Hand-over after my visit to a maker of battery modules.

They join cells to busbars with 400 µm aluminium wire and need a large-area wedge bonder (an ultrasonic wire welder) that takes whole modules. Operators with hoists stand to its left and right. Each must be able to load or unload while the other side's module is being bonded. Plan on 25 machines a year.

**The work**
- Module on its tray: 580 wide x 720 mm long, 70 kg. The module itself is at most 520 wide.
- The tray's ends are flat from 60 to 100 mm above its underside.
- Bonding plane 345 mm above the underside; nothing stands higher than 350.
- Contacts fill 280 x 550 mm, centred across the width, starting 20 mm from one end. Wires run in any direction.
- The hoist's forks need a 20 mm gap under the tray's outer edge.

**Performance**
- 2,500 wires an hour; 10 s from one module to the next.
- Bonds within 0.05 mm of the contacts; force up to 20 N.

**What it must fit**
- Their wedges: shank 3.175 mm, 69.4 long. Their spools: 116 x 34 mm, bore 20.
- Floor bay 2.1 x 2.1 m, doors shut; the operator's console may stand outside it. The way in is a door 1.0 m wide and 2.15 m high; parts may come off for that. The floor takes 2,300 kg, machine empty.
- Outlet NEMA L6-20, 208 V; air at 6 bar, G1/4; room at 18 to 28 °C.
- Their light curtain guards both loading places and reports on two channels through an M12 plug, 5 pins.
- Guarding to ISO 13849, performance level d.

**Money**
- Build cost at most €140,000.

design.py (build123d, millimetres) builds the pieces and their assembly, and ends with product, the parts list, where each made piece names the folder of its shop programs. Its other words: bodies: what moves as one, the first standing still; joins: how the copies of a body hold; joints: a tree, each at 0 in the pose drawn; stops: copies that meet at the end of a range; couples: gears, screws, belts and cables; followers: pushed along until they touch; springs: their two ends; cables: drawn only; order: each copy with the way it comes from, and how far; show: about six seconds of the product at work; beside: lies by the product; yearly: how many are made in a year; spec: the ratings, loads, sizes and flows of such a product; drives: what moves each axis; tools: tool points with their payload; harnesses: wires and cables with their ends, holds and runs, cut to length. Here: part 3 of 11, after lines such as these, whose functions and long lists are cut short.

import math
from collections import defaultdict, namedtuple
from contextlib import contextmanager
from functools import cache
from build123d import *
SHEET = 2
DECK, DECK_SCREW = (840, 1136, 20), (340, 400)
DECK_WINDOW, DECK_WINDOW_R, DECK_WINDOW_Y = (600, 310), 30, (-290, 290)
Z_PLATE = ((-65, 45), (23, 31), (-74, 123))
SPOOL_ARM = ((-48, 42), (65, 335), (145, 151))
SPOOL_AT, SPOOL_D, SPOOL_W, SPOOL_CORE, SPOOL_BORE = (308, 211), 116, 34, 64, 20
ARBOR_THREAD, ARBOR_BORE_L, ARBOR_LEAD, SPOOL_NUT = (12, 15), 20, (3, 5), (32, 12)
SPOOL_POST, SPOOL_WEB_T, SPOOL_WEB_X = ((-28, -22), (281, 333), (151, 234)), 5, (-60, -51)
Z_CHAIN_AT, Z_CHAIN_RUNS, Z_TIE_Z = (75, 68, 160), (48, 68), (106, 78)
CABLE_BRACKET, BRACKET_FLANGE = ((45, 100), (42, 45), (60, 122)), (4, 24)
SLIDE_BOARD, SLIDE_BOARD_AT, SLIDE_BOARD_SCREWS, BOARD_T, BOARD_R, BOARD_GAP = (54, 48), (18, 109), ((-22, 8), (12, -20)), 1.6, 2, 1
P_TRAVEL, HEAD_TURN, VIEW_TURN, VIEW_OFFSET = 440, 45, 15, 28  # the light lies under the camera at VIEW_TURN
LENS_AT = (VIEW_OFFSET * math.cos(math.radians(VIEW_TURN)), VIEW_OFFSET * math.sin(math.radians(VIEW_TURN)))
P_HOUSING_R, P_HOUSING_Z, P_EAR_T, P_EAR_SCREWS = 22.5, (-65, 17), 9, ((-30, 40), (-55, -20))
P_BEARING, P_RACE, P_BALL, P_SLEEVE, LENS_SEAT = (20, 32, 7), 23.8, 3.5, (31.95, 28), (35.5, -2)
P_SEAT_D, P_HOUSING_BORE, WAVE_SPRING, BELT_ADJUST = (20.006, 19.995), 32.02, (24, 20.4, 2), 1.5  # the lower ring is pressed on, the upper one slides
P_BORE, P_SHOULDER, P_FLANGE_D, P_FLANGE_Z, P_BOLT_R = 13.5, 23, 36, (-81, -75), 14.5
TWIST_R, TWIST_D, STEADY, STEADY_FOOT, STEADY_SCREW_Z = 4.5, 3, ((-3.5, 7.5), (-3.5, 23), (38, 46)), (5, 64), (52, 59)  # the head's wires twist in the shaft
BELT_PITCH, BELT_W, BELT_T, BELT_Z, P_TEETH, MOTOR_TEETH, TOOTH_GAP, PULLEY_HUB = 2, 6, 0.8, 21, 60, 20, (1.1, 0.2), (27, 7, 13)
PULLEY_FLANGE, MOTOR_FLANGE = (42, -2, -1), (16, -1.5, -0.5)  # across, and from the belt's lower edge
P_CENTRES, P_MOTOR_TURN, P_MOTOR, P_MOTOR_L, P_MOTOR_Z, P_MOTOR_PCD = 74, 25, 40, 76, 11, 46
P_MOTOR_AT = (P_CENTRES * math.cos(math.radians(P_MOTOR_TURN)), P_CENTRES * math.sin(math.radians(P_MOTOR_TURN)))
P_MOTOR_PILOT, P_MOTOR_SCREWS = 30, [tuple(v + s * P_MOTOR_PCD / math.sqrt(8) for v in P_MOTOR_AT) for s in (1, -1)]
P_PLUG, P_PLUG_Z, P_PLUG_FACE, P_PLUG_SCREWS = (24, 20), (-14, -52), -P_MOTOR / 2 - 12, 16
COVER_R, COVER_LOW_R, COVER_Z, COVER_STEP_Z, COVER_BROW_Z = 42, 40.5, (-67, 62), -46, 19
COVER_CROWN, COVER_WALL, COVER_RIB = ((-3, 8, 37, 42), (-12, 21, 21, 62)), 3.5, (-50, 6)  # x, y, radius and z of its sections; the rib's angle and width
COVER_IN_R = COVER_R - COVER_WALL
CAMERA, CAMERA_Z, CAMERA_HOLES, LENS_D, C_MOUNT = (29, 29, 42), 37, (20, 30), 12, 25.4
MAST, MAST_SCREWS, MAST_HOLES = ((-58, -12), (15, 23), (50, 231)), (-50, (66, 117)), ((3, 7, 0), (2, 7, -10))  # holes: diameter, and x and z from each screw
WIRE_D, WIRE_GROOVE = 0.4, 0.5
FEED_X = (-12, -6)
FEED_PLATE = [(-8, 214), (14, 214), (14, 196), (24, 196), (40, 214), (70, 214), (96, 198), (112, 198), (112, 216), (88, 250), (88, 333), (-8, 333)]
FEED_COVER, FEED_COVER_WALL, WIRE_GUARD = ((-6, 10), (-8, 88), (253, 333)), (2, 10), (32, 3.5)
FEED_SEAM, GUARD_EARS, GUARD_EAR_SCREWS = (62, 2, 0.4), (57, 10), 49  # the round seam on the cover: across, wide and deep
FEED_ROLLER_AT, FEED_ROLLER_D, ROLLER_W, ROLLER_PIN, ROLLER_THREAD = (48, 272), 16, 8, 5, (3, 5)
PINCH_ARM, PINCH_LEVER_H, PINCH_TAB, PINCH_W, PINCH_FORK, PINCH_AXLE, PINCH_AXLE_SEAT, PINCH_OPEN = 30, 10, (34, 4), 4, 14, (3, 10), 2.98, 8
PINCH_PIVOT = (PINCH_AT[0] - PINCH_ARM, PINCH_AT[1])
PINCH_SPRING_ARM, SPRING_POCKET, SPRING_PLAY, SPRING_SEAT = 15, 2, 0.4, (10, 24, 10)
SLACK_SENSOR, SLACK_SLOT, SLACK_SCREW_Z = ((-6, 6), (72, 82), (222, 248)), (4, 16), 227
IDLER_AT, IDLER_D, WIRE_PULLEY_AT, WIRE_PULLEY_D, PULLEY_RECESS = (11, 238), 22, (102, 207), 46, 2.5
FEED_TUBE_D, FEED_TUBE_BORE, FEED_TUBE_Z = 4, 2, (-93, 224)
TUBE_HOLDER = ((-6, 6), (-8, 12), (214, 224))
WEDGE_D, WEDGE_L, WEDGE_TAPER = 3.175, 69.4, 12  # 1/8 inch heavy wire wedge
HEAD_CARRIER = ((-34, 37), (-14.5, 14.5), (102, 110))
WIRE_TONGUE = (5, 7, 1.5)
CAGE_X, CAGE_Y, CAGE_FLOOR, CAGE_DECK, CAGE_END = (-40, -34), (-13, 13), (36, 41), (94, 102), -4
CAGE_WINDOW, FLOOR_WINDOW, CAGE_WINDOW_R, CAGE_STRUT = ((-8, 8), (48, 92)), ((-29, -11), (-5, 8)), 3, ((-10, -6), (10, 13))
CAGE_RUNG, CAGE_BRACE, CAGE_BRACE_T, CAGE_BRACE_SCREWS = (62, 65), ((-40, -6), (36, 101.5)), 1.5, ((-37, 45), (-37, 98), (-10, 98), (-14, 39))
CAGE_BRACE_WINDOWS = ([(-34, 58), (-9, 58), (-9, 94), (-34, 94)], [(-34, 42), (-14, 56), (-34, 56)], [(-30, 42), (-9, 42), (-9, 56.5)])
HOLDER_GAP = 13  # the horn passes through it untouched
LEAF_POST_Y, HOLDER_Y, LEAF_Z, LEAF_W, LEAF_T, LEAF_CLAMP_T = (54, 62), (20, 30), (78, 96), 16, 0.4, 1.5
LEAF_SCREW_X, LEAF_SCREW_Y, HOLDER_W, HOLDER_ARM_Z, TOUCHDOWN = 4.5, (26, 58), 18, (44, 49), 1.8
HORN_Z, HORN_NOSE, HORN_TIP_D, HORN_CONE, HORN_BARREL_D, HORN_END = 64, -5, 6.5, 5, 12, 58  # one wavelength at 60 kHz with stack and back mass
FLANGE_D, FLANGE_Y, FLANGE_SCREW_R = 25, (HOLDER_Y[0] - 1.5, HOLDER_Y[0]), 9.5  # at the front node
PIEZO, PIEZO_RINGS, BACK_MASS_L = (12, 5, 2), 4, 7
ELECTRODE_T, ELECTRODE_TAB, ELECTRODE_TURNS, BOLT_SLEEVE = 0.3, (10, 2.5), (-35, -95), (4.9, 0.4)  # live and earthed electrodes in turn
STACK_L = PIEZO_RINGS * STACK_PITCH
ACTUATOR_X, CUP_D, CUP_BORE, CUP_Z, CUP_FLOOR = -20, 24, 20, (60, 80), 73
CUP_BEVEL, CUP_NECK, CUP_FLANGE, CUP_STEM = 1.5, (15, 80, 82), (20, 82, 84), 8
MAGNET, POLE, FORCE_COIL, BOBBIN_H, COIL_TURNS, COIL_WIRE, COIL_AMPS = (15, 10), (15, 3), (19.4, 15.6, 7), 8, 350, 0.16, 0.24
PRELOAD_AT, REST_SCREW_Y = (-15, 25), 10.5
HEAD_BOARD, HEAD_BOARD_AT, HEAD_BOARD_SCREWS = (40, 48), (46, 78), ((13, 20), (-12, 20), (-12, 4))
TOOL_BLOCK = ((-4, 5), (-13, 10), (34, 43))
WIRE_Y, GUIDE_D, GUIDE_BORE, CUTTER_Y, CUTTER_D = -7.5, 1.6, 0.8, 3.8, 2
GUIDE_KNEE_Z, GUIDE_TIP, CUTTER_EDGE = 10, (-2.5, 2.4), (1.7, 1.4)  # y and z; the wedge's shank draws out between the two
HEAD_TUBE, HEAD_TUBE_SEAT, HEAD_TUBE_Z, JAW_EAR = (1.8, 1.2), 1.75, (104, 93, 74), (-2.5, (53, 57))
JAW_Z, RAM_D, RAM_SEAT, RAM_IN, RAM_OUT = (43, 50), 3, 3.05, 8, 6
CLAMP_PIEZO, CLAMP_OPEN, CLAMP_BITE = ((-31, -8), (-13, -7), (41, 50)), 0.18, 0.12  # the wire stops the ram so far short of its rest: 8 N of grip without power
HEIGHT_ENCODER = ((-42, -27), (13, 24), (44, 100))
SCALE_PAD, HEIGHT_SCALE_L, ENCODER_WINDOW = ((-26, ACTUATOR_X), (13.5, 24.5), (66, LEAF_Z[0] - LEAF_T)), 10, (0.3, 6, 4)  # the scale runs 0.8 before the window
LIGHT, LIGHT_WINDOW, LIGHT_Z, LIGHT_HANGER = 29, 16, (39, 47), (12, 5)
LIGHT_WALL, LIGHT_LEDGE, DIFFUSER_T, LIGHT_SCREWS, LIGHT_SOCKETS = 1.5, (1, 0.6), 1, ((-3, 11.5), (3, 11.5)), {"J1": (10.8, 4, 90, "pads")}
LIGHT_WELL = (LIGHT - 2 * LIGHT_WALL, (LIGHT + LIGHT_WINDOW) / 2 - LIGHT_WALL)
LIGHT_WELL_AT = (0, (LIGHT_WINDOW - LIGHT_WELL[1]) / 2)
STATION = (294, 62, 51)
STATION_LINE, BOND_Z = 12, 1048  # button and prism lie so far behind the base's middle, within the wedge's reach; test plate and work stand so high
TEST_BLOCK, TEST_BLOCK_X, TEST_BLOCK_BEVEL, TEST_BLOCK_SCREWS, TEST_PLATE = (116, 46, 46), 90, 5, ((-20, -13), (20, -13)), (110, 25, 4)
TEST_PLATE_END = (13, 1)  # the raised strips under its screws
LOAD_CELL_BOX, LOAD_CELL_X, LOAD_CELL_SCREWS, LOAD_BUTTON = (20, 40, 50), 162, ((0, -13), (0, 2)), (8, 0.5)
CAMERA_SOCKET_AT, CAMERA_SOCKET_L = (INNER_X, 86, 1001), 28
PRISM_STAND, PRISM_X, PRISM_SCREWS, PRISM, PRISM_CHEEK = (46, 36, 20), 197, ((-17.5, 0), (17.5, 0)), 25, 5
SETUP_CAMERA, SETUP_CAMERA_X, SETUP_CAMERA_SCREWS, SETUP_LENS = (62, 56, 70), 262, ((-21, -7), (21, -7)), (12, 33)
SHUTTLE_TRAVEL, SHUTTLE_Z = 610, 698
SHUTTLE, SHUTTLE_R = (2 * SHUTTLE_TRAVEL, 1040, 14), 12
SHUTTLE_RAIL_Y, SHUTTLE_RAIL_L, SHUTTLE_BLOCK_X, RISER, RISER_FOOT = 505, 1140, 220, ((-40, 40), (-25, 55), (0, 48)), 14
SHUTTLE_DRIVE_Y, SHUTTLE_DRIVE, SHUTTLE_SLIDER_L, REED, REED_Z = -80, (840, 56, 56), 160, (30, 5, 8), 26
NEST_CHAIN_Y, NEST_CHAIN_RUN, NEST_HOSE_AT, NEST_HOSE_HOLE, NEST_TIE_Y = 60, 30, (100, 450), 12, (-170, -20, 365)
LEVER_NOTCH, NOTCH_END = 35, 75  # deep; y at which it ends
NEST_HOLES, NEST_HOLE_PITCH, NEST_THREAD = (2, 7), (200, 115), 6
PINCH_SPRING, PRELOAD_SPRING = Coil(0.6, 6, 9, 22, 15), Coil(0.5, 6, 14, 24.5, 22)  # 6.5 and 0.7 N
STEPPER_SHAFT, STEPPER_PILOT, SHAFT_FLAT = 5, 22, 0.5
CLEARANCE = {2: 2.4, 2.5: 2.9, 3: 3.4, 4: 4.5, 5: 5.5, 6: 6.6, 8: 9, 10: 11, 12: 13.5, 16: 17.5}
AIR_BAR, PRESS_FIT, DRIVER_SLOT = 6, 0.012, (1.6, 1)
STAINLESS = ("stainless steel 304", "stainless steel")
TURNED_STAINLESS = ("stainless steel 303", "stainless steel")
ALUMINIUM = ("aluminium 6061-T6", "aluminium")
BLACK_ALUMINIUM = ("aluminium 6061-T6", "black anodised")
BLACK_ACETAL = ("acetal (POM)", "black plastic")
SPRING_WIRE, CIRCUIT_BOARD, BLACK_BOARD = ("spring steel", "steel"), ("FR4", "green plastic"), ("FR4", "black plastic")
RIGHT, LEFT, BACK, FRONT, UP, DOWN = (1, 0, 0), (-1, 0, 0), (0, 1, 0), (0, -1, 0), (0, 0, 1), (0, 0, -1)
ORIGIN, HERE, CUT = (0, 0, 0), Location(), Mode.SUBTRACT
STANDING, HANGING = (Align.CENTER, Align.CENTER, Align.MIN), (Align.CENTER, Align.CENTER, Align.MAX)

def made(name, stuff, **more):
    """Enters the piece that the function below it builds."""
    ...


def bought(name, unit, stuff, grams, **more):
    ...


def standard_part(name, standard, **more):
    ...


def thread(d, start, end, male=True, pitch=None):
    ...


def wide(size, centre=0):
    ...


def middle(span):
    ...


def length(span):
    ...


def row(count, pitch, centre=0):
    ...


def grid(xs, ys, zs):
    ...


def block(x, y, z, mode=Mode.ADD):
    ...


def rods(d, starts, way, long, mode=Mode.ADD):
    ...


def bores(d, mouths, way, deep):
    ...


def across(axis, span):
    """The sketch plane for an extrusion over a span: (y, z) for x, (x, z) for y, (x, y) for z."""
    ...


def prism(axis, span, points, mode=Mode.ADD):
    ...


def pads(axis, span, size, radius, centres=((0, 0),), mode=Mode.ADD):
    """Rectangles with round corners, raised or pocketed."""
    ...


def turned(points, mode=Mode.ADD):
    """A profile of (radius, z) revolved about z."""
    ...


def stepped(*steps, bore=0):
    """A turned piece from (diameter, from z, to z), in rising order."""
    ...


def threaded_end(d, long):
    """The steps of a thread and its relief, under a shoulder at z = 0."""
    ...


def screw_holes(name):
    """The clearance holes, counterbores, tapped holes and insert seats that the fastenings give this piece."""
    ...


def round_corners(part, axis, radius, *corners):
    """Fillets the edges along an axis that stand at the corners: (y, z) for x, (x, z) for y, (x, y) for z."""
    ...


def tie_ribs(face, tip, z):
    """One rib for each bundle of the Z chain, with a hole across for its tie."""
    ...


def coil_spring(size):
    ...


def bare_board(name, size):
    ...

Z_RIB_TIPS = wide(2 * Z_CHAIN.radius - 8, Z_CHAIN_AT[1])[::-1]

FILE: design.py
@made("Cable bracket", BLACK_ALUMINIUM)
def make_cable_bracket():
    """Takes the cables from the Z chain, and carries the Z scale on its back."""
    x, y, z = CABLE_BRACKET
    with BuildPart() as bracket:
        block(x, y, z)
        block((x[0], x[0] + BRACKET_FLANGE[0]), (Z_PLATE[1][0], y[0]), (z[0], z[0] + BRACKET_FLANGE[1]))
        tie_ribs(y[0], Z_RIB_TIPS[1], Z_TIE_Z[1])
        screw_holes("Cable bracket")
    return bracket.part


@made("Slide board", BLACK_BOARD)
def make_slide_board():
    """Shares the two trunk cables out to the bond head and the wire feed."""
    return bare_board("Slide board", SLIDE_BOARD)


@made("Tube steady", BLACK_ACETAL)
def make_tube_steady():
    """Over the rotary shaft: it centres the feed tube and grips the head's wires."""
    x, y, z = STEADY
    with BuildPart() as steady:
        block(x, y, z)
        block(x, (y[1] - STEADY_FOOT[0], y[1]), (z[1], STEADY_FOOT[1]))
        round_corners(steady, "x", 3, (y[1] - STEADY_FOOT[0], z[1]))
        bores(FEED_TUBE_D + 0.2, [(0, 0, z[0])], UP, length(z))
        bores(TWIST_D, [(0, TWIST_R, z[0])], UP, length(z))
        screw_holes("Tube steady")
    return steady.part


# ---------------------------------------------------------------- Rotary unit and camera

@made("Rotary housing", BLACK_ALUMINIUM)
def make_rotary_housing():
    back, (low, top), (x, y) = Z_PLATE[1][0], P_HOUSING_Z, P_MOTOR_AT
    half = P_MOTOR / 2 + 1
    with BuildPart() as housing:
        rods(2 * P_HOUSING_R, [(0, 0, low)], UP, top - low)
        block((-P_HOUSING_R, 0), (0, back), P_HOUSING_Z)
        block((0, LENS_SEAT[0]), (LENS_SEAT[1], back), P_HOUSING_Z)
        block((-COVER_IN_R, Z_PLATE[0][1]), (back - P_EAR_T, back), P_HOUSING_Z)
        prism("z", (P_MOTOR_Z, top), [LENS_SEAT, (Z_PLATE[0][1], LENS_SEAT[1]), (x + half, y - half), (x + half, y + half), (Z_PLATE[0][1] + 2.5, y + half), (Z_PLATE[0][1] + 2.5, back), (LENS_SEAT[0], back)])
        round_corners(housing, "z", 10.5, (math.sqrt(P_HOUSING_R**2 - LENS_SEAT[1]**2), LENS_SEAT[1]))
        round_corners(housing, "z", 2.5, (Z_PLATE[0][1] + 2.5, back))
        round_corners(housing, "y", 4.5, (LENS_SEAT[0], P_MOTOR_Z))
        bores(P_HOUSING_BORE, [(0, 0, low)], UP, top - low)  # one bore for both bearings
        bores(LENS_D, [(*LENS_AT, low)], UP, top - low)
        with BuildSketch(Plane.XY.offset(P_MOTOR_Z)):  # the motor slides in these to tension the belt
            for d, centres in ((P_MOTOR_PILOT, [P_MOTOR_AT]), (CLEARANCE[4], P_MOTOR_SCREWS)):
                with Locations(*centres):
                    SlotCenterToCenter(BELT_ADJUST, d, rotation=P_MOTOR_TURN)
        extrude(amount=top - P_MOTOR_Z, mode=CUT)
        screw_holes("Rotary housing")
    return housing.part


@made("Bearing sleeve", ALUMINIUM)
def make_bearing_sleeve():
    """Both outer rings are bonded in against it."""
    with BuildPart() as sleeve:
        stepped((P_SLEEVE[0], 0, length(P_HOUSING_Z) - 2 * P_BEARING[2]), bore=P_SLEEVE[1])
    return sleeve.part


@standard_part("Rotary bearing outer", "BEARING 6804")
def make_rotary_bearing_outer():
    """With its seals and its row of balls."""
    with BuildPart() as ring:
        stepped((P_BEARING[1], 0, P_BEARING[2]), bore=P_RACE + 0.5)
        with Locations((0, 0, P_BEARING[2] / 2)):
            Torus(middle(P_BEARING[:2]) / 2, P_BALL / 2)
    return ring.part


@standard_part("Rotary bearing inner", "BEARING 6804")
def make_rotary_bearing_inner():
    with BuildPart() as ring:
        stepped((P_RACE, 0, P_BEARING[2]), bore=P_BEARING[0])
        with Locations((0, 0, P_BEARING[2] / 2)):
            Torus(middle(P_BEARING[:2]) / 2, P_BALL / 2 + 0.03, mode=CUT)
    return ring.part


@bought("Wave spring", "wave spring 20.4 x 24, free height 4, 80 N at 2", ("stainless spring steel 301", "steel"), 1)
def make_wave_spring():
    """As fitted. Under the pulley, it preloads the two bearings back to back"""
    with BuildPart() as spring:
        stepped((WAVE_SPRING[0], 0, WAVE_SPRING[2]), bore=WAVE_SPRING[1])
    return spring.part


P_SEATS = [(P_HOUSING_Z[0], P_HOUSING_Z[0] + P_BEARING[2]), (P_HOUSING_Z[1] - P_BEARING[2], P_HOUSING_Z[1])]


@made("Rotary shaft", ("stainless steel 303", "ground steel"))
def make_rotary_shaft():
    d, top = P_BEARING[0], BELT_Z + PULLEY_HUB[2]
    with BuildPart() as shaft:
        stepped((P_FLANGE_D, *P_FLANGE_Z), (P_SHOULDER, P_FLANGE_Z[1], P_HOUSING_Z[0]), (P_SEAT_D[0], *P_SEATS[0]), (d - 0.2, P_SEATS[0][1], P_SEATS[1][0]),
                (P_SEAT_D[1], *P_SEATS[1]), (d - 0.02, P_HOUSING_Z[1], top), bore=P_BORE)
        chamfer(shaft.edges().group_by(Axis.Z)[-1].sort_by(SortBy.RADIUS)[-1], 0.5)
        block((d / 2 - SHAFT_FLAT, d), wide(d), (BELT_Z - 1, top), CUT)  # flat for the pulley's set screw
        screw_holes("Rotary shaft")
    return shaft.part


def tip_radius(teeth):
    """Of a pulley for a 2 mm pitch belt, whose cords lie 0.25 above the tips."""
    return teeth * BELT_PITCH / (2 * math.pi) - 0.25


def toothed_rim(teeth, span):
    with BuildSketch(across("z", span)) as rim:
        Circle(tip_radius(teeth))
        with PolarLocations(tip_radius(teeth) - TOOTH_GAP[1], teeth):
            Circle(TOOTH_GAP[0] / 2, mode=CUT)
    extrude(rim.sketch, amount=length(span))


@made("Shaft pulley", ALUMINIUM)
def make_shaft_pulley():
    """z = 0 is the belt's lower edge."""
    with BuildPart() as pulley:
        toothed_rim(P_TEETH, (PULLEY_FLANGE[2], PULLEY_HUB[1]))
        stepped(PULLEY_HUB)
        bores(P_BEARING[0], [(0, 0, P_HOUSING_Z[1] - BELT_Z)], UP, 20)
        screw_holes("Shaft pulley")
    return pulley.part


@made("Pulley flange", STAINLESS)
def make_pulley_flange():
    """Carries the belt's lower edge; the wave spring holds it against the shaft pulley"""
    with BuildPart() as flange:
        stepped(PULLEY_FLANGE, bore=P_BEARING[0] + 0.1)
    return flange.part


@bought("Motor pulley", "timing pulley GT2, 20 teeth, bore 6, flanged", ("aluminium", "black anodised"), 6)
def make_motor_pulley():
    with BuildPart() as pulley:
        stepped(MOTOR_FLANGE)
        toothed_rim(MOTOR_TEETH, (MOTOR_FLANGE[2], BELT_W + 0.5))
        stepped((MOTOR_FLANGE[0], BELT_W + 0.5, BELT_W + 7))
        bores(6, [(0, 0, MOTOR_FLANGE[1])], UP, 20)
        screw_holes("Motor pulley")
    return pulley.part


@bought("Rotary belt", "timing belt GT2, 6 wide, 230 long", ("rubber CR", "black rubber"), 2)
def make_rotary_belt():
    """Along x, from the shaft to the motor."""
    big, small = tip_radius(P_TEETH), tip_radius(MOTOR_TEETH)
    leave = math.degrees(math.acos((big - small) / P_CENTRES))
    with BuildPart() as belt:
        with BuildSketch():
            for t, mode in ((BELT_T, Mode.ADD), (0, CUT)):
                (ax, ay), (bx, by) = polar(big + t, leave), polar(small + t, leave)
                with BuildLine():
                    ThreePointArc((ax, ay), (-big - t, 0), (ax, -ay))
                    Line((ax, -ay), (P_CENTRES + bx, -by))
                    ThreePointArc((P_CENTRES + bx, -by), (P_CENTRES + small + t, 0), (P_CENTRES + bx, by))
                    Line((P_CENTRES + bx, by), (ax, ay))
                make_face(mode=mode)
        extrude(amount=BELT_W)
    return belt.part


SERVO = "AC servo motor 40 mm, 50 W, 0.16 N m, 3000 rpm, absolute encoder"


@bought("Rotary motor", SERVO, ("aluminium", "black paint"), 340)
def make_rotary_motor():
    with BuildPart() as motor:
        Box(P_MOTOR, P_MOTOR, P_MOTOR_L, align=HANGING)
        chamfer(motor.edges().filter_by(Axis.Z), 2)
        Cylinder(14.98, 2.5, align=STANDING)
        pads("y", (P_PLUG_FACE, -P_MOTOR / 2), P_PLUG, 3, [(0, P_PLUG_Z[0])])  # power plug
        with BuildSketch(Plane.XZ.offset(P_MOTOR / 2)):  # encoder plug
            with Locations((0, P_PLUG_Z[1])):
                RegularPolygon(P_PLUG[0] / 2 + 2, 6, major_radius=False, rotation=15)
        extrude(amount=-P_PLUG_FACE - P_MOTOR / 2)
        bores(4, [(x, P_PLUG_FACE, z) for x in wide(P_PLUG_SCREWS) for z in (P_PLUG_Z[0] + 0.7 * x, P_PLUG_Z[1])], BACK, 1.5)
        bores(6.06, [(0, 0, 2.5)], DOWN, 42.5)
        screw_holes("Rotary motor")
    return motor.part


def hood_section(x, y, r, z):
    """Round in front, and square behind."""
    with BuildSketch(Plane.XY.offset(z), mode=Mode.PRIVATE) as section:
        with BuildLine():
            CenterArc((x, y), r, 180, 180)
            Polyline((x + r, y), (x + r, COVER_R), (x - r, COVER_R), (x - r, y))
        make_face()
    return section.sketch


@made("Rotary cover", ("resin", "#2a2c30 plastic"))
def make_rotary_cover():
    back, (low, top), (rib_turn, rib_w) = Z_PLATE[1][0] - 0.5, COVER_Z, COVER_RIB
    crown = [(0, 0, COVER_R, COVER_BROW_Z), *COVER_CROWN]
    with BuildPart() as cover:
        extrude(hood_section(0, 0, COVER_LOW_R, low), COVER_STEP_Z - low, UP)
        extrude(hood_section(0, 0, COVER_R, COVER_STEP_Z), COVER_BROW_Z - COVER_STEP_Z, UP)
        loft([hood_section(*section) for section in crown])
        with Locations(Pos(*polar(COVER_LOW_R, rib_turn), low) * Rot(0, 0, rib_turn)):
            Box(2.5, rib_w, COVER_STEP_Z - low, align=STANDING)
        extrude(hood_section(0, 0, COVER_IN_R, low), COVER_BROW_Z - SHEET - low, UP, mode=CUT)
        loft([hood_section(x, y, r - COVER_WALL, z - SHEET) for x, y, r, z in crown], mode=CUT)
        block(wide(100), (back, 50), COVER_Z, CUT)
        block((0, 50), (3, 50), COVER_Z, CUT)  # motor plate
        block((0, 50), (LENS_SEAT[1] - 1, 50), (P_MOTOR_Z - 5, top), CUT)  # belt
        block((LENS_AT[0] - CAMERA[0] / 2 - 1, 50), (LENS_AT[1] - CAMERA[1] / 2 - 1, 50), (CAMERA_Z - 7, top), CUT)
        block((-4, 50), (-4, 50), (CAMERA_Z, top), CUT)  # feed tube
        block(wide(100), (MAST[1][0] - 0.5, 50), (MAST[2][0] - 1, top), CUT)
        screw_holes("Rotary cover")
    return cover.part


@bought("Camera", "industrial camera 29 x 29, gigabit Ethernet, C-mount, 3 W", ("aluminium", "black paint"), 90, threads=[thread(C_MOUNT, ORIGIN, (0, 0, 5), False, 0.794)])
def make_camera():
    with BuildPart() as camera:
        Box(*CAMERA, align=STANDING)
        chamfer(camera.edges().filter_by(Axis.Z), 1)
        bores(2, grid(row(3, CAMERA_HOLES[0] / 2), -CAMERA[1] / 2, wide(CAMERA_HOLES[1], CAMERA[2] / 2 + 2)), BACK, 3)
        bores(C_MOUNT, [ORIGIN], UP, 5)  # C-mount, 1"-32
    return camera.part


@bought("Lens", "telecentric lens 12 mm barrel, C-mount", ("aluminium", "black anodised"), 35, threads=[thread(C_MOUNT, ORIGIN, (0, 0, 4), True, 0.794)])
def make_lens():
    with BuildPart() as lens:
        stepped((LENS_D - 0.04, P_HOUSING_Z[0] - CAMERA_Z, -6), (28, -6, 0), (C_MOUNT, 0, 4))
    return lens.part


# ---------------------------------------------------------------- Wire feed

@made("Feed mast", BLACK_ALUMINIUM)
def make_feed_mast():
    x, y, z = MAST
    with BuildPart() as mast:
        prism("y", y, [(x[0], z[0]), (x[1], z[0]), (x[1], z[1]), (x[0] + 15, z[1]), (x[0], z[1] - 24)])
        for d, beside, above in MAST_HOLES:
            bores(d, [(MAST_SCREWS[0] + beside, y[0], at + above) for at in MAST_SCREWS[1]], BACK, length(y))
        screw_holes("Feed mast")
    return mast.part


ROLLERS = {"Wire idler": IDLER_AT, "Wire pulley": WIRE_PULLEY_AT}
FEED_PINS = [*ROLLERS.values(), PINCH_PIVOT]


@made("Feed plate", BLACK_ALUMINIUM, threads=[thread(ROLLER_THREAD[0], *grid(FEED_X, *at), False) for at in FEED_PINS])
def make_feed_plate():
    with BuildPart() as plate:
        prism("x", FEED_X, FEED_PLATE)
        fillet(plate.edges().filter_by(Axis.X), 3.5)
        bores(STEPPER_PILOT + 0.1, [(FEED_X[0], *FEED_ROLLER_AT)], RIGHT, 2.5)
        bores(STEPPER_SHAFT + 2, [(FEED_X[0], *FEED_ROLLER_AT)], RIGHT, length(FEED_X))
        bores(ROLLER_THREAD[0], [(FEED_X[0], *at) for at in FEED_PINS], RIGHT, length(FEED_X))
        screw_holes("Feed plate")
    return plate.part


@made("Feed cover", BLACK_ALUMINIUM)
def make_feed_cover():
    x, y, z = FEED_COVER
    swing = math.radians(PINCH_OPEN)
    drop = PINCH_TAB[1] / 2 / math.cos(swing) + (PINCH_PIVOT[0] - y[0]) * math.tan(swing)
    inside = (x[0], x[1] - FEED_COVER_WALL[0])
    with BuildPart() as cover:
        block(x, y, z)
        fillet(cover.edges().filter_by(Axis.X), 3.5)
        pads("x", inside, (length(y) - 2 * FEED_COVER_WALL[1], length(z) + 4), 5, [(middle(y), middle(z) - 8)], CUT)  # open below, for the wire
        block(inside, (y[0], middle(y)), (PINCH_PIVOT[1] - drop, PINCH_PIVOT[1] + PINCH_TAB[1]), CUT)  # stops the pinch lever's tab
        with BuildSketch(Plane.YZ.offset(x[1])):
            with Locations(FEED_ROLLER_AT):
                Circle(FEED_SEAM[0] / 2)
                Circle(FEED_SEAM[0] / 2 - FEED_SEAM[1], mode=CUT)
        extrude(amount=-FEED_SEAM[2], mode=CUT)
        screw_holes("Feed cover")
    return cover.part


@made("Wire guard", BLACK_ALUMINIUM)
def make_wire_guard():
    """Inside the feed cover: it keeps the wire between the rollers."""
    with BuildPart() as guard:
        pads("z", (-WIRE_GUARD[1], 0), (WIRE_GUARD[0], WIRE_GUARD[0]), 4)
        pads("z", (-WIRE_GUARD[1], 0), GUARD_EARS, 4)
        round_corners(guard, "z", 4.5, *[(x, y) for x in wide(WIRE_GUARD[0]) for y in wide(GUARD_EARS[1])])
        bores(STEPPER_SHAFT + 2, [ORIGIN], DOWN, WIRE_GUARD[1])
        screw_holes("Wire guard")
    return guard.part


@made("Pinch lever", BLACK_ALUMINIUM)
def make_pinch_lever():
    """About its pivot: a fork for the pinch roller behind, a thumb tab in front."""
    x, half = (FEED_X[1] + 0.1, ROLLER_W / 2), PINCH_LEVER_H / 2
    with BuildPart() as lever:
        pads("x", x, (PINCH_ARM + PINCH_LEVER_H, PINCH_LEVER_H), 1, [(PINCH_ARM / 2, 0)])
        block(x, (-PINCH_TAB[0], -half), wide(PINCH_TAB[1]))
        round_corners(lever, "x", 1.8, *[(-half, z) for z in wide(PINCH_TAB[1])])
        block(wide(PINCH_W + 0.2), (PINCH_ARM + half - PINCH_FORK, PINCH_ARM + half), wide(PINCH_LEVER_H), CUT)
        bores(ROLLER_PIN, [(x[0], 0, 0)], RIGHT, length(x))
        bores(PINCH_AXLE_SEAT, [(x[0], PINCH_ARM, 0)], RIGHT, length(x))
        bores(PINCH_SPRING.outer + SPRING_PLAY, [(middle(x), PINCH_SPRING_ARM, half)], DOWN, SPRING_POCKET)
    return lever.part


@standard_part("Pinch axle", "ISO2338 {}x{}".format(*PINCH_AXLE))
def make_pinch_axle():
    with BuildPart() as pin:
        stepped((PINCH_AXLE[0], 0, PINCH_AXLE[1]))
    return pin.part


@made("Pinch spring", SPRING_WIRE)
def make_pinch_spring():
    return coil_spring(PINCH_SPRING)


@made("Spring seat", BLACK_ALUMINIUM)
def make_spring_seat():
    """The pinch spring ends at the origin."""
    w, deep, high = SPRING_SEAT
    with BuildPart() as seat:
        block(wide(w), wide(deep), (-SPRING_POCKET, high - SPRING_POCKET))
        bores(PINCH_SPRING.outer + SPRING_PLAY, [ORIGIN], DOWN, SPRING_POCKET)
        screw_holes("Spring seat")
    return seat.part

@bought("Slack sensor", "fork light barrier, slot 4, 24 V, for fine wire", ("PBT-GF30", "black plastic"), 4)
def make_slack_sensor():
    x, y, z = SLACK_SENSOR
    with BuildPart() as sensor:
        block(x, y, z)
        block(wide(SLACK_SLOT[0]), y, (z[1] - SLACK_SLOT[1], z[1]), CUT)
        screw_holes("Slack sensor")
    return sensor.part


@made("Roller pin", TURNED_STAINLESS, threads=[thread(ROLLER_THREAD[0], ORIGIN, (0, 0, -ROLLER_THREAD[1]))])
def make_roller_pin():
    head = (ROLLER_W + 2.1, ROLLER_W + 4.1)
    with BuildPart() as pin:
        stepped(*threaded_end(*ROLLER_THREAD), (ROLLER_PIN - 0.06, 0, head[0]), (8, *head))
        block(wide(DRIVER_SLOT[0]), wide(8), (head[1] - DRIVER_SLOT[1], head[1]), CUT)
    return pin.part


def wire_roller(d, groove):
    """z = 0 is the wire's plane; the hub reaches back to the feed plate."""
    r, half, root = d / 2, ROLLER_W / 2, WIRE_GROOVE / 2
    with BuildPart() as roller:
        stepped((9, FEED_X[1] + 0.1, -half), (d, -half, half), bore=ROLLER_PIN)
        turned([(r, -groove - root), (r, groove + root), (r - groove, root), (r - groove, -root)], CUT)
        if d > 30:
            turned([(6, half), (6, half - PULLEY_RECESS), (r - 4, half - PULLEY_RECESS), (r - 4, half)], CUT)
    return roller.part


@made("Wire pulley", BLACK_ACETAL)
def make_wire_pulley():
    return wire_roller(WIRE_PULLEY_D, 2)


@made("Wire idler", BLACK_ACETAL)
def make_wire_idler():
    return wire_roller(IDLER_D, 0.5)


@made("Pinch roller", BLACK_ACETAL)
def make_pinch_roller():
    with BuildPart() as roller:
        stepped((FEED_ROLLER_D, *wide(PINCH_W)), bore=PINCH_AXLE[0] + 0.1)
    return roller.part


@made("Feed roller", BLACK_ACETAL)
def make_feed_roller():
    r, root, half = FEED_ROLLER_D / 2, FEED_ROLLER_D / 2 - 0.9 * WIRE_D, WIRE_GROOVE / 2
    with BuildPart() as roller:
        stepped((FEED_ROLLER_D, FEED_X[1] + 0.5, ROLLER_W / 2), bore=STEPPER_SHAFT)
        turned([(r, -half), (r, half), (root, half), (root, -half)], CUT)  # the wire stands a tenth proud of its groove
        screw_holes("Feed roller")
    return roller.part


@made("Tube holder", BLACK_ALUMINIUM)
def make_tube_holder():
    with BuildPart() as holder:
        block(*TUBE_HOLDER)
        bores(FEED_TUBE_D - 0.05, [(0, 0, TUBE_HOLDER[2][0])], UP, length(TUBE_HOLDER[2]))
        screw_holes("Tube holder")
    return holder.part


@made("Feed tube", ("PTFE", "white plastic"))
def make_feed_tube():
    with BuildPart() as tube:
        stepped((FEED_TUBE_D, 0, length(FEED_TUBE_Z)), bore=FEED_TUBE_BORE)
    return tube.part


@made("Spool arm", BLACK_ALUMINIUM)
def make_spool_arm():
    with BuildPart() as arm:
        block(*SPOOL_ARM)
        pads("z", SPOOL_ARM[2], (30, WIRE_PULLEY_D), 8, [(0, WIRE_PULLEY_AT[0])], CUT)  # the wire pulley dips in here
        screw_holes("Spool arm")
    return arm.part


@made("Spool post", BLACK_ALUMINIUM)
def make_spool_post():
    x, y, z = SPOOL_POST
    with BuildPart() as post:
        block(x, y, z)
        prism("y", (y[0], y[0] + SPOOL_WEB_T), [(x[0], z[1]), (x[0], z[0]), *zip(SPOOL_WEB_X, z)])  # stands in front of the motor
        bores(STEPPER_PILOT + 0.1, [(x[0], *SPOOL_AT)], RIGHT, length(x))
        screw_holes("Spool post")
    return post.part


ARBOR_SHOULDER = SPOOL_W / 2 - 1


@made("Spool arbor", ALUMINIUM, threads=[thread(ARBOR_THREAD[0], *grid(0, 0, (ARBOR_SHOULDER, ARBOR_SHOULDER + ARBOR_THREAD[1])))])
def make_spool_arbor():
    """z = 0 is the spool's middle."""
    half, (d, long) = SPOOL_W / 2, ARBOR_THREAD
    with BuildPart() as arbor:
        stepped((40, -half - 4, -half), (SPOOL_BORE - 0.1, -half, ARBOR_SHOULDER), *[(size, ARBOR_SHOULDER - b, ARBOR_SHOULDER - a) for size, a, b in threaded_end(d, long)[::-1]])
        turned([(SPOOL_BORE / 2 - ARBOR_LEAD[0], ARBOR_SHOULDER), (SPOOL_BORE / 2, ARBOR_SHOULDER), (SPOOL_BORE / 2, ARBOR_SHOULDER - ARBOR_LEAD[1])], CUT)  # leads the spool on
        bores(STEPPER_SHAFT, [(0, 0, -half - 4)], UP, ARBOR_BORE_L)
        screw_holes("Spool arbor")
    return arbor.part


@made("Spool nut", BLACK_ACETAL, threads=[thread(ARBOR_THREAD[0], ORIGIN, (0, 0, 4 + SPOOL_NUT[1]), False)])
def make_spool_nut():
    with BuildPart() as nut:
        stepped((40, 0, 4), (SPOOL_NUT[0], 4, 4 + SPOOL_NUT[1]), bore=ARBOR_THREAD[0])
    return nut.part


WIRE_SPOOL = "spool of aluminium bond wire, 400 micron"


@bought("Wire spool", WIRE_SPOOL, ("PC", "#1d2f7a plastic"), 90)
def make_wire_spool():
    half = SPOOL_W / 2
    with BuildPart() as spool:
        stepped((SPOOL_D, -half, 2 - half), (SPOOL_CORE - 8, 2 - half, half - 2), (SPOOL_D, half - 2, half), bore=SPOOL_BORE)
    return spool.part


@bought("Wound wire", WIRE_SPOOL, ("aluminium", "aluminium"), 40)
def make_wound_wire():
    with BuildPart() as wire:
        stepped((SPOOL_CORE, *wide(SPOOL_W - 4)), bore=SPOOL_CORE - 8)
    return wire.part


# ---------------------------------------------------------------- Bond head

HEAD_ALLOY = ("aluminium 7075-T6", "#6b675e anodised")
CARBIDE = ("tungsten carbide", "dark grey steel")
SOFT_IRON = ("mild steel S235", "nickel")
PRELOAD_Z = CAGE_DECK[0] + SPRING_POCKET - PRELOAD_SPRING.fitted


@made("Head carrier", HEAD_ALLOY)
def make_head_carrier():
    (_, (_, back), z), (w, reach, t) = HEAD_CARRIER, WIRE_TONGUE
    with BuildPart() as carrier:
        block(*HEAD_CARRIER)
        block(wide(w), (back, back + reach), (z[0], z[0] + t))  # the wires from the shaft are tied to this
        round_corners(carrier, "z", 2.5, *[(x, back) for x in wide(w)])
        bores(FEED_TUBE_D + 1, [(0, 0, z[0])], UP, length(z))
        bores(P_BORE, [(0, 0, z[0] + t)], UP, length(z))
        block(wide(w), (0, back), (z[0] + t, z[1]), CUT)
        bores(LENS_D, [(VIEW_OFFSET, 0, z[0])], UP, length(z))  # the camera looks through here
        screw_holes("Head carrier")
    return carrier.part


@made("Head frame", HEAD_ALLOY)
def make_head_frame():
    strut_x, strut_y = CAGE_STRUT
    opening = ((CAGE_X[1], strut_x[0]), (CAGE_FLOOR[1], CAGE_DECK[0]))
    with BuildPart() as frame:
        block(CAGE_X, CAGE_Y, (CAGE_FLOOR[0], HEAD_CARRIER[2][1]))
        block((CAGE_X[1], CAGE_END), CAGE_Y, CAGE_FLOOR)
        block((CAGE_X[1], strut_x[1]), CAGE_Y, CAGE_DECK)
        block((ACTUATOR_X, strut_x[0]), (CAGE_Y[1], LEAF_POST_Y[1]), CAGE_DECK)
        block((ACTUATOR_X, HOLDER_W / 2), LEAF_POST_Y, LEAF_Z)
        round_corners(frame, "y", CAGE_WINDOW_R, *[(CAGE_X[1], z) for z in opening[1]])
        block((ACTUATOR_X, strut_x[1]), strut_y, opening[1])
        ladder = [("x", CAGE_X, (CAGE_WINDOW[0], sorted(z))) for z in zip(CAGE_WINDOW[1], CAGE_RUNG)]
        for axis, span, window in (*ladder, ("y", strut_y, opening), ("z", CAGE_FLOOR, FLOOR_WINDOW)):
            pads(axis, span, [*map(length, window)], CAGE_WINDOW_R, [(*map(middle, window),)], CUT)
        bores(PRELOAD_SPRING.outer + SPRING_PLAY, [(*PRELOAD_AT, CAGE_DECK[0])], UP, SPRING_POCKET)
        screw_holes("Head frame")
    return frame.part


@made("Head brace", STAINLESS)
def make_head_brace():
    """A truss that closes the frame in front of the actuator."""
    with BuildPart() as brace:
        with BuildSketch(Plane.XZ.offset(-CAGE_Y[0])) as truss:
            with Locations(tuple(map(middle, CAGE_BRACE))):
                Rectangle(*map(length, CAGE_BRACE))
            for window in CAGE_BRACE_WINDOWS:
                Polygon(*window, align=None, mode=CUT)
            fillet(truss.vertices(), 1.5)
        extrude(amount=CAGE_BRACE_T)
        screw_holes("Head brace")
    return brace.part


@made("Transducer holder", HEAD_ALLOY)
def make_transducer_holder():
    far, near = wide(12, ACTUATOR_X)
    with BuildPart() as holder:
        block((ACTUATOR_X, HOLDER_W / 2), HOLDER_Y, (HOLDER_ARM_Z[0], LEAF_Z[0] - LEAF_T))
        block(*SCALE_PAD)
        prism("z", HOLDER_ARM_Z, [(-HOLDER_W / 2, HOLDER_Y[0]), (ACTUATOR_X, HOLDER_Y[0]), (ACTUATOR_X, 18), (far, 13), (far, -6), (near, -6), (near, 15)])
        bores(PRELOAD_SPRING.outer + SPRING_PLAY, [(*PRELOAD_AT, PRELOAD_Z)], UP, PRELOAD_SPRING.fitted)
        bores(HOLDER_GAP, [(0, HOLDER_Y[0], HORN_Z)], BACK, length(HOLDER_Y))
        block((0, HOLDER_W), HOLDER_Y, wide(HOLDER_GAP, HORN_Z), CUT)
        screw_holes("Transducer holder")
    return holder.part


def leaf_pad(name, span, high):
    with BuildPart() as pad:
        block(wide(LEAF_W), span, (0, high))
        screw_holes(name)
    return pad.part


@made("Leaf spring", ("spring steel", "steel"), flexible=True)
def make_leaf_spring():
    return leaf_pad("Leaf spring", (LEAF_SCREW_Y[0] - 4, LEAF_POST_Y[1]), LEAF_T)


@made("Leaf clamp", STAINLESS)
def make_leaf_clamp():
    return leaf_pad("Leaf clamp", wide(length(LEAF_POST_Y)), LEAF_CLAMP_T)


@made("Leaf spacer", HEAD_ALLOY)
def make_leaf_spacer():
    return leaf_pad("Leaf spacer", wide(length(LEAF_POST_Y)), length(LEAF_Z))


@made("Horn", ("titanium grade 5", "titanium"))
def make_horn():
    """Along z; the wedge crosses it along y. Only the thin flange is held; the second node lies in the stack."""
    with BuildPart() as horn:
        tip, barrel, (front, back) = HORN_TIP_D / 2, HORN_BARREL_D / 2, FLANGE_Y
        turned([(0, HORN_NOSE), (tip, HORN_NOSE), (tip, HORN_CONE), (barrel, front), (FLANGE_D / 2, front), (FLANGE_D / 2, back), (barrel, back), (barrel, HORN_END), (0, HORN_END)])
        bores(WEDGE_D, [(0, -HORN_TIP_D, 0)], BACK, 2 * HORN_TIP_D)  # for a 1/8 inch wedge shank
        screw_holes("Horn")
    return horn.part


@bought("Piezo ring", "piezo ceramic ring 12 x 5 x 2, hard PZT, silvered faces", ("ceramic", "#c9c2a4 ceramic"), 1.4)
def make_piezo_ring():
    with BuildPart() as ring:
        stepped((PIEZO[0], 0, PIEZO[2]), bore=PIEZO[1])
    return ring.part


@made("Electrode", ("phosphor bronze", "bronze"))
def make_electrode():
    with BuildPart() as electrode:
        with BuildSketch():
            Circle(PIEZO[0] / 2)
            Rectangle(*ELECTRODE_TAB, align=(Align.MIN, Align.CENTER))  # solder tag
            Circle(PIEZO[1] / 2, mode=CUT)
        extrude(amount=ELECTRODE_T)
    return electrode.part


@made("Bolt sleeve", ("PTFE", "white plastic"))
def make_bolt_sleeve():
    """Centres the stack, and keeps the live electrodes off its bolt."""
    d, wall = BOLT_SLEEVE
    with BuildPart() as sleeve:
        stepped((d, 0, STACK_L - 0.2), bore=d - 2 * wall)
    return sleeve.part


@made("Back mass", TURNED_STAINLESS)
def make_back_mass():
    with BuildPart() as mass:
        stepped((PIEZO[0], 0, BACK_MASS_L), bore=CLEARANCE[4])
    return mass.part


@bought("Wedge", "heavy wire bonding wedge, 3.175 x 69.4, V groove for 400 micron wire", CARBIDE, 7)
def make_wedge():
    with BuildPart() as wedge:
        turned([(0, 0), (0.6, 0), (WEDGE_D / 2, WEDGE_TAPER), (WEDGE_D / 2, WEDGE_L), (0, WEDGE_L)])
        prism("y", wide(WEDGE_D), [(-0.55 * WIRE_D, 0), (0.55 * WIRE_D, 0), (0, 0.8 * WIRE_D)], CUT)
    return wedge.part


@bought("Cutter", "wire cutting blade, 2 mm shank", CARBIDE, 2)
def make_cutter():
    """Stays 0.3 over the wire while the wedge bonds, and notches it when the head sinks on to CUT_TRAVEL."""
    with BuildPart() as cutter:
        stepped((CUTTER_D, 9, TOOL_BLOCK[2][1]))
        prism("x", wide(1.2), [(-0.75, 9), (0.75, 9), (-1, 3), (CUTTER_EDGE[0] - CUTTER_Y, CUTTER_EDGE[1])])
    return cutter.part


@bought("Wire guide", "wire guide for 400 micron wire, 1.6 mm shank", ("PEEK", "#8a7f6a plastic"), 0.2)
def make_wire_guide():
    with BuildPart() as guide:
        with BuildLine(Plane.YZ) as path:
            FilletPolyline((WIRE_Y, TOOL_BLOCK[2][1]), (WIRE_Y, GUIDE_KNEE_Z), GUIDE_TIP, radius=20)
        with BuildSketch(Plane((0, WIRE_Y, TOOL_BLOCK[2][1]))) as section:
            Circle(GUIDE_D / 2)
            Circle(GUIDE_BORE / 2, mode=CUT)
        sweep(section.sketch, path.wire())
    return guide.part


@bought("Head tube", "PTFE tubing 1.8 x 1.2, 53 long", ("PTFE", "white plastic"), 0.2, flexible=True)
def make_head_tube():
    """Turns in the feed tube's end, and leads the wire past the horn's nose to the jaws"""
    top, leave, arrive = HEAD_TUBE_Z
    with BuildPart() as tube:
        with BuildLine(Plane.YZ) as path:
            FilletPolyline((0, top), (0, leave), (WIRE_Y, arrive), (WIRE_Y, JAW_EAR[1][0]), radius=20)
        with BuildSketch(Plane.XY.offset(top)) as section:
            Circle(HEAD_TUBE[0] / 2)
            Circle(HEAD_TUBE[1] / 2, mode=CUT)
        sweep(section.sketch, path.wire())
    return tube.part


@made("Tool block", TURNED_STAINLESS)
def make_tool_block():
    z = TOOL_BLOCK[2]
    with BuildPart() as holder:
        block(*TOOL_BLOCK)
        for d, y in ((GUIDE_D, WIRE_Y), (4, 0), (CUTTER_D, CUTTER_Y)):
            bores(d, [(0, y, z[0])], UP, length(z))
        screw_holes("Tool block")
    return holder.part


@made("Fixed jaw", ("stainless steel 420", "ground steel"))
def make_fixed_jaw():
    """A change part for each size of wire. Its ear takes the head tube."""
    y, (tip, ear) = (WIRE_Y - 2, -2), JAW_EAR
    with BuildPart() as jaw:
        block((WIRE_D / 2, TOOL_BLOCK[0][1]), y, (JAW_Z[0], ear[1]))
        block((tip, WIRE_D / 2), y, ear)
        bores(HEAD_TUBE_SEAT, [(0, WIRE_Y, ear[1])], DOWN, length(ear))
        screw_holes("Fixed jaw")
    return jaw.part


@made("Moving jaw", ("stainless steel 420", "ground steel"))
def make_moving_jaw():
    x, y, z = CLAMP_PIEZO
    with BuildPart() as jaw:
        block((x[1] + 2, -WIRE_D / 2), (y[0], WIRE_Y + 2), (JAW_Z[0] + 0.5, JAW_Z[1]))
        bores(RAM_SEAT, [(x[1], middle(y), middle(JAW_Z))], RIGHT, RAM_OUT)
    return jaw.part


CLAMP_ACTUATOR = "amplified piezo actuator, 0.3 mm, 20 N, 150 V"


@bought("Clamp actuator", CLAMP_ACTUATOR, STAINLESS, 7)
def make_clamp_actuator():
    x, y, z = CLAMP_PIEZO
    with BuildPart() as case:
        block(x, y, z)
        bores(RAM_D + 0.06, [(x[1], middle(y), middle(JAW_Z))], LEFT, RAM_IN + CLAMP_OPEN)
        screw_holes("Clamp actuator")
    return case.part


@bought("Clamp ram", CLAMP_ACTUATOR, STAINLESS, 1)
def make_clamp_ram():
    with BuildPart() as ram:
        stepped((RAM_D, -RAM_IN, RAM_OUT))
    return ram.part


@made("Magnet cup", SOFT_IRON)
def make_magnet_cup():
    with BuildPart() as cup:
        stepped((CUP_D, *CUP_Z))
        chamfer(cup.edges().sort_by(Axis.Z)[-1], CUP_BEVEL)
        stepped(CUP_NECK, CUP_FLANGE, (CUP_STEM, CUP_FLANGE[2], CAGE_DECK[0]))
        bores(CUP_BORE, [(0, 0, CUP_Z[0])], UP, CUP_FLOOR - CUP_Z[0])
        screw_holes("Magnet cup")
    return cup.part


@bought("Force magnet", "disc magnet NdFeB 15 x 10", ("NdFeB", "nickel"), 13)
def make_force_magnet():
    with BuildPart() as magnet:
        stepped((MAGNET[0], -MAGNET[1], 0))
    return magnet.part


@made("Pole piece", SOFT_IRON)
def make_pole_piece():
    with BuildPart() as pole:
        stepped((POLE[0], -POLE[1], 0))
    return pole.part


@made("Coil bobbin", ALUMINIUM)
def make_coil_bobbin():
    with BuildPart() as bobbin:
        stepped((10, 0, BOBBIN_H - 2), (FORCE_COIL[0], BOBBIN_H - 2, BOBBIN_H), (FORCE_COIL[1] - 0.05, BOBBIN_H, BOBBIN_H + 0.8))
        screw_holes("Coil bobbin")
    return bobbin.part


@made("Preload spring", SPRING_WIRE)
def make_preload_spring():
    return coil_spring(PRELOAD_SPRING)


@made("Head board", CIRCUIT_BOARD)
def make_head_board():
    """Gathers the head's leads, switches the flash and keeps the head's calibration."""
    return bare_board("Head board", HEAD_BOARD)


@made("Force coil", ("copper winding", "copper"))
def make_force_coil():
    """Wound from self-bonding wire."""
    with BuildPart() as coil:
        stepped((FORCE_COIL[0], 0, FORCE_COIL[2]), bore=FORCE_COIL[1])
    return coil.part


@bought("Height encoder", "optical deformation sensor, 0.1 micron, 5 V, with head memory", ("PBT-GF30", "black plastic"), 14)
def make_height_encoder():
    """Reads the scale on the transducer holder."""
    (x, y, z), (deep, w, h) = HEIGHT_ENCODER, ENCODER_WINDOW
    with BuildPart() as encoder:
        block(x, y, z)
        fillet(encoder.edges().filter_by(Axis.Y), 2)
        rods(9, [(x[0], middle(y), HORN_Z)], LEFT, 6)  # zeroing knob
        block((x[1] - deep, x[1]), wide(w, middle(SCALE_PAD[1])), wide(h, middle(SCALE_PAD[2]) + TOUCHDOWN / 2), CUT)
        screw_holes("Height encoder")
    return encoder.part


@made("Light frame", BLACK_ALUMINIUM)
def make_light_frame():
    (low, top), (ledge, ledge_t) = LIGHT_Z, LIGHT_LEDGE
    with BuildPart() as frame:
        pads("z", (low, top - BOARD_T), (LIGHT, LIGHT), 2)
        pads("z", (low + ledge_t, top), LIGHT_WELL, 2.5, [LIGHT_WELL_AT], CUT)
        pads("z", LIGHT_Z, [size - 2 * ledge for size in LIGHT_WELL], 2.5, [LIGHT_WELL_AT], CUT)
        screw_holes("Light frame")
    return frame.part


@made("Light diffuser", ("acrylic", "white plastic"))
def make_light_diffuser():
    with BuildPart() as diffuser:
        pads("z", (0, DIFFUSER_T), [size - 0.4 for size in LIGHT_WELL], 2.5, [LIGHT_WELL_AT])
        block(wide(LIGHT_WINDOW), (-LIGHT_WINDOW / 2, LIGHT), (0, DIFFUSER_T), CUT)
    return diffuser.part


@made("Light board", BLACK_BOARD)
def make_light_board():
    """Twelve LEDs round the camera's window."""
    with BuildPart() as board:
        add(bare_board("Light board", (LIGHT, LIGHT)))
        pads("z", (0, BOARD_T), (LIGHT_WINDOW, LIGHT_WINDOW), BOARD_R, mode=CUT)
    return board.part


@made("Light hanger", BLACK_ALUMINIUM)
def make_light_hanger():
    with BuildPart() as hanger:
        block(wide(LIGHT_HANGER[0]), wide(LIGHT_HANGER[1]), (LIGHT_Z[1], HEAD_CARRIER[2][0]))
        screw_holes("Light hanger")
    return hanger.part


# ---------------------------------------------------------------- Set-up station

def milled_block(name, size, bevel=1):
    with BuildPart() as piece:
        Box(*size, align=STANDING)
        chamfer(piece.edges().filter_by(Axis.Z), bevel)
        screw_holes(name)
    return piece.part


@made("Station base", ("aluminium 6061-T6", "#5c5b5a anodised"))
def make_station_base():
    return milled_block("Station base", STATION)


@made("Test block", BLACK_ALUMINIUM)
def make_test_block():
    with BuildPart() as anvil:
        Box(*TEST_BLOCK, align=STANDING)
        chamfer(anvil.edges().group_by(Axis.Z)[-1].sort_by(Axis.Y)[0], TEST_BLOCK_BEVEL)
        screw_holes("Test block")
    return anvil.part


@made("Test plate", ALUMINIUM)
def make_test_plate():
    (long, broad, t), (strip, high) = TEST_PLATE, TEST_PLATE_END
    with BuildPart() as plate:
        Box(long, broad, t + high, align=STANDING)
        chamfer(plate.edges().filter_by(Axis.Z), 1)
        block(wide(long - 2 * strip), wide(broad), (t, t + high), CUT)
        screw_holes("Test plate")
    return plate.part


@bought("Set-up camera", "camera for wedge and guide in its housing, 12 V 2 W", ("aluminium", "black anodised"), 420)
def make_set_up_camera():
    with BuildPart() as camera:
        add(milled_block("Set-up camera", SETUP_CAMERA))
        bores(SETUP_LENS[0], [(-SETUP_CAMERA[0] / 2, STATION_LINE, SETUP_LENS[1])], RIGHT, 3)
    return camera.part


@bought("Camera socket", "flange socket M12, 8 pins, fixing thread M8", ("PA6", "#5fae5a plastic"), 8, threads=[thread(8, ORIGIN, (0, 0, -6))])
def make_camera_socket():
    with BuildPart() as socket:
        stepped((8, -6, 0), (15, 0, CAMERA_SOCKET_L))
    return socket.part


@made("Prism stand", BLACK_ALUMINIUM)
def make_prism_stand():
    _, deep, high = PRISM_STAND
    with BuildPart() as stand:
        add(milled_block("Prism stand", PRISM_STAND))
        with Locations(*grid(0, wide(deep - PRISM_CHEEK), high)):
            Box(PRISM, PRISM_CHEEK, PRISM, align=STANDING)
    return stand.part


@bought("Prism", "right-angle prism 25, mirrored", ("glass", "chrome"), 20)
def make_prism():
    """Its mirror faces the set-up camera, toward +x, and turns that camera's view up to the wedge's foot."""
    with BuildPart() as glass:
        prism("y", wide(PRISM), [(-PRISM / 2, 0), (PRISM / 2, 0), (-PRISM / 2, PRISM)])
    return glass.part


@bought("Load cell", "bond force load cell 50 N in its housing", ("aluminium", "black anodised"), 70)
def make_load_cell():
    with BuildPart() as cell:
        add(milled_block("Load cell", LOAD_CELL_BOX))
        rods(LOAD_BUTTON[0], [(0, STATION_LINE, LOAD_CELL_BOX[2])], UP, LOAD_BUTTON[1])
    return cell.part


# ---------------------------------------------------------------- Shuttle

TOOLING_PLATE = ("aluminium 6061-T6", "#c9cbc8 anodised")
PLATE_X, PLATE_Y = SHUTTLE[0] / 2, SHUTTLE[1] / 2
SHUTTLE_END = [(PLATE_X - LEVER_NOTCH, -PLATE_Y), (PLATE_X - LEVER_NOTCH, NOTCH_END), (PLATE_X, NOTCH_END), (PLATE_X, PLATE_Y)]
SHUTTLE_OUTLINE = SHUTTLE_END + [(-x, y) for x, y in SHUTTLE_END[::-1]]


@made("Deck", BLACK_ALUMINIUM)
def make_deck():
    with BuildPart() as deck:
        Box(*DECK, align=STANDING)
        pads("z", (0, DECK[2]), DECK_WINDOW, DECK_WINDOW_R, [(0, y) for y in DECK_WINDOW_Y], CUT)
        screw_holes("Deck")
    return deck.part


@made("Riser", BLACK_ALUMINIUM)
def make_riser():
    x, y, z = RISER
    with BuildPart() as riser:
        block(x, y, z)
        block(x, (-y[0], y[1]), (RISER_FOOT, z[1]), CUT)
        screw_holes("Riser")
    return riser.part


@made("Shuttle plate", TOOLING_PLATE)
def make_shuttle_plate():
    """A table's lever rises through the notch at each end, and tips the work's outer edge up."""
    with BuildPart() as plate:
        with BuildSketch() as outline:
            Polygon(*SHUTTLE_OUTLINE, align=None)
            fillet(outline.vertices(), SHUTTLE_R)
        extrude(amount=SHUTTLE[2])
        for x in wide(SHUTTLE_TRAVEL):  # for work carriers
            bores(NEST_THREAD, grid(row(NEST_HOLES[0], NEST_HOLE_PITCH[0], x), row(NEST_HOLES[1], NEST_HOLE_PITCH[1]), 0), UP, SHUTTLE[2])
        bores(NEST_HOSE_HOLE, grid(wide(2 * NEST_HOSE_AT[0]), wide(2 * NEST_HOSE_AT[1]), 0), UP, SHUTTLE[2])
        screw_holes("Shuttle plate")
    return plate.part


SHUTTLE_CYLINDER = "rodless pneumatic cylinder, bore 32, stroke 610, cushioned, with two reed switches"


@bought("Shuttle cylinder", SHUTTLE_CYLINDER, ("aluminium", "aluminium"), 3600)
def make_shuttle_cylinder():
    long, broad, high = SHUTTLE_DRIVE
    with BuildPart() as barrel:
        Box(*SHUTTLE_DRIVE, align=STANDING)
        block(wide(SHUTTLE_TRAVEL + SHUTTLE_SLIDER_L), wide(10.2), (high / 2, high), CUT)
        bores(32, [(-(SHUTTLE_TRAVEL + SHUTTLE_SLIDER_L) / 2, 0, high / 2)], RIGHT, SHUTTLE_TRAVEL + SHUTTLE_SLIDER_L)
        for x in wide(SHUTTLE_TRAVEL):  # a reed switch at each end of the stroke
            block(wide(REED[0], x), (broad / 2, broad / 2 + REED[1]), wide(REED[2], REED_Z))
        block(wide(SHUTTLE_TRAVEL), (broad / 2, broad / 2 + REED[1] - 1), wide(REED[1], REED_Z))  # covers the far switch's lead
        screw_holes("Shuttle cylinder")
    return barrel.part
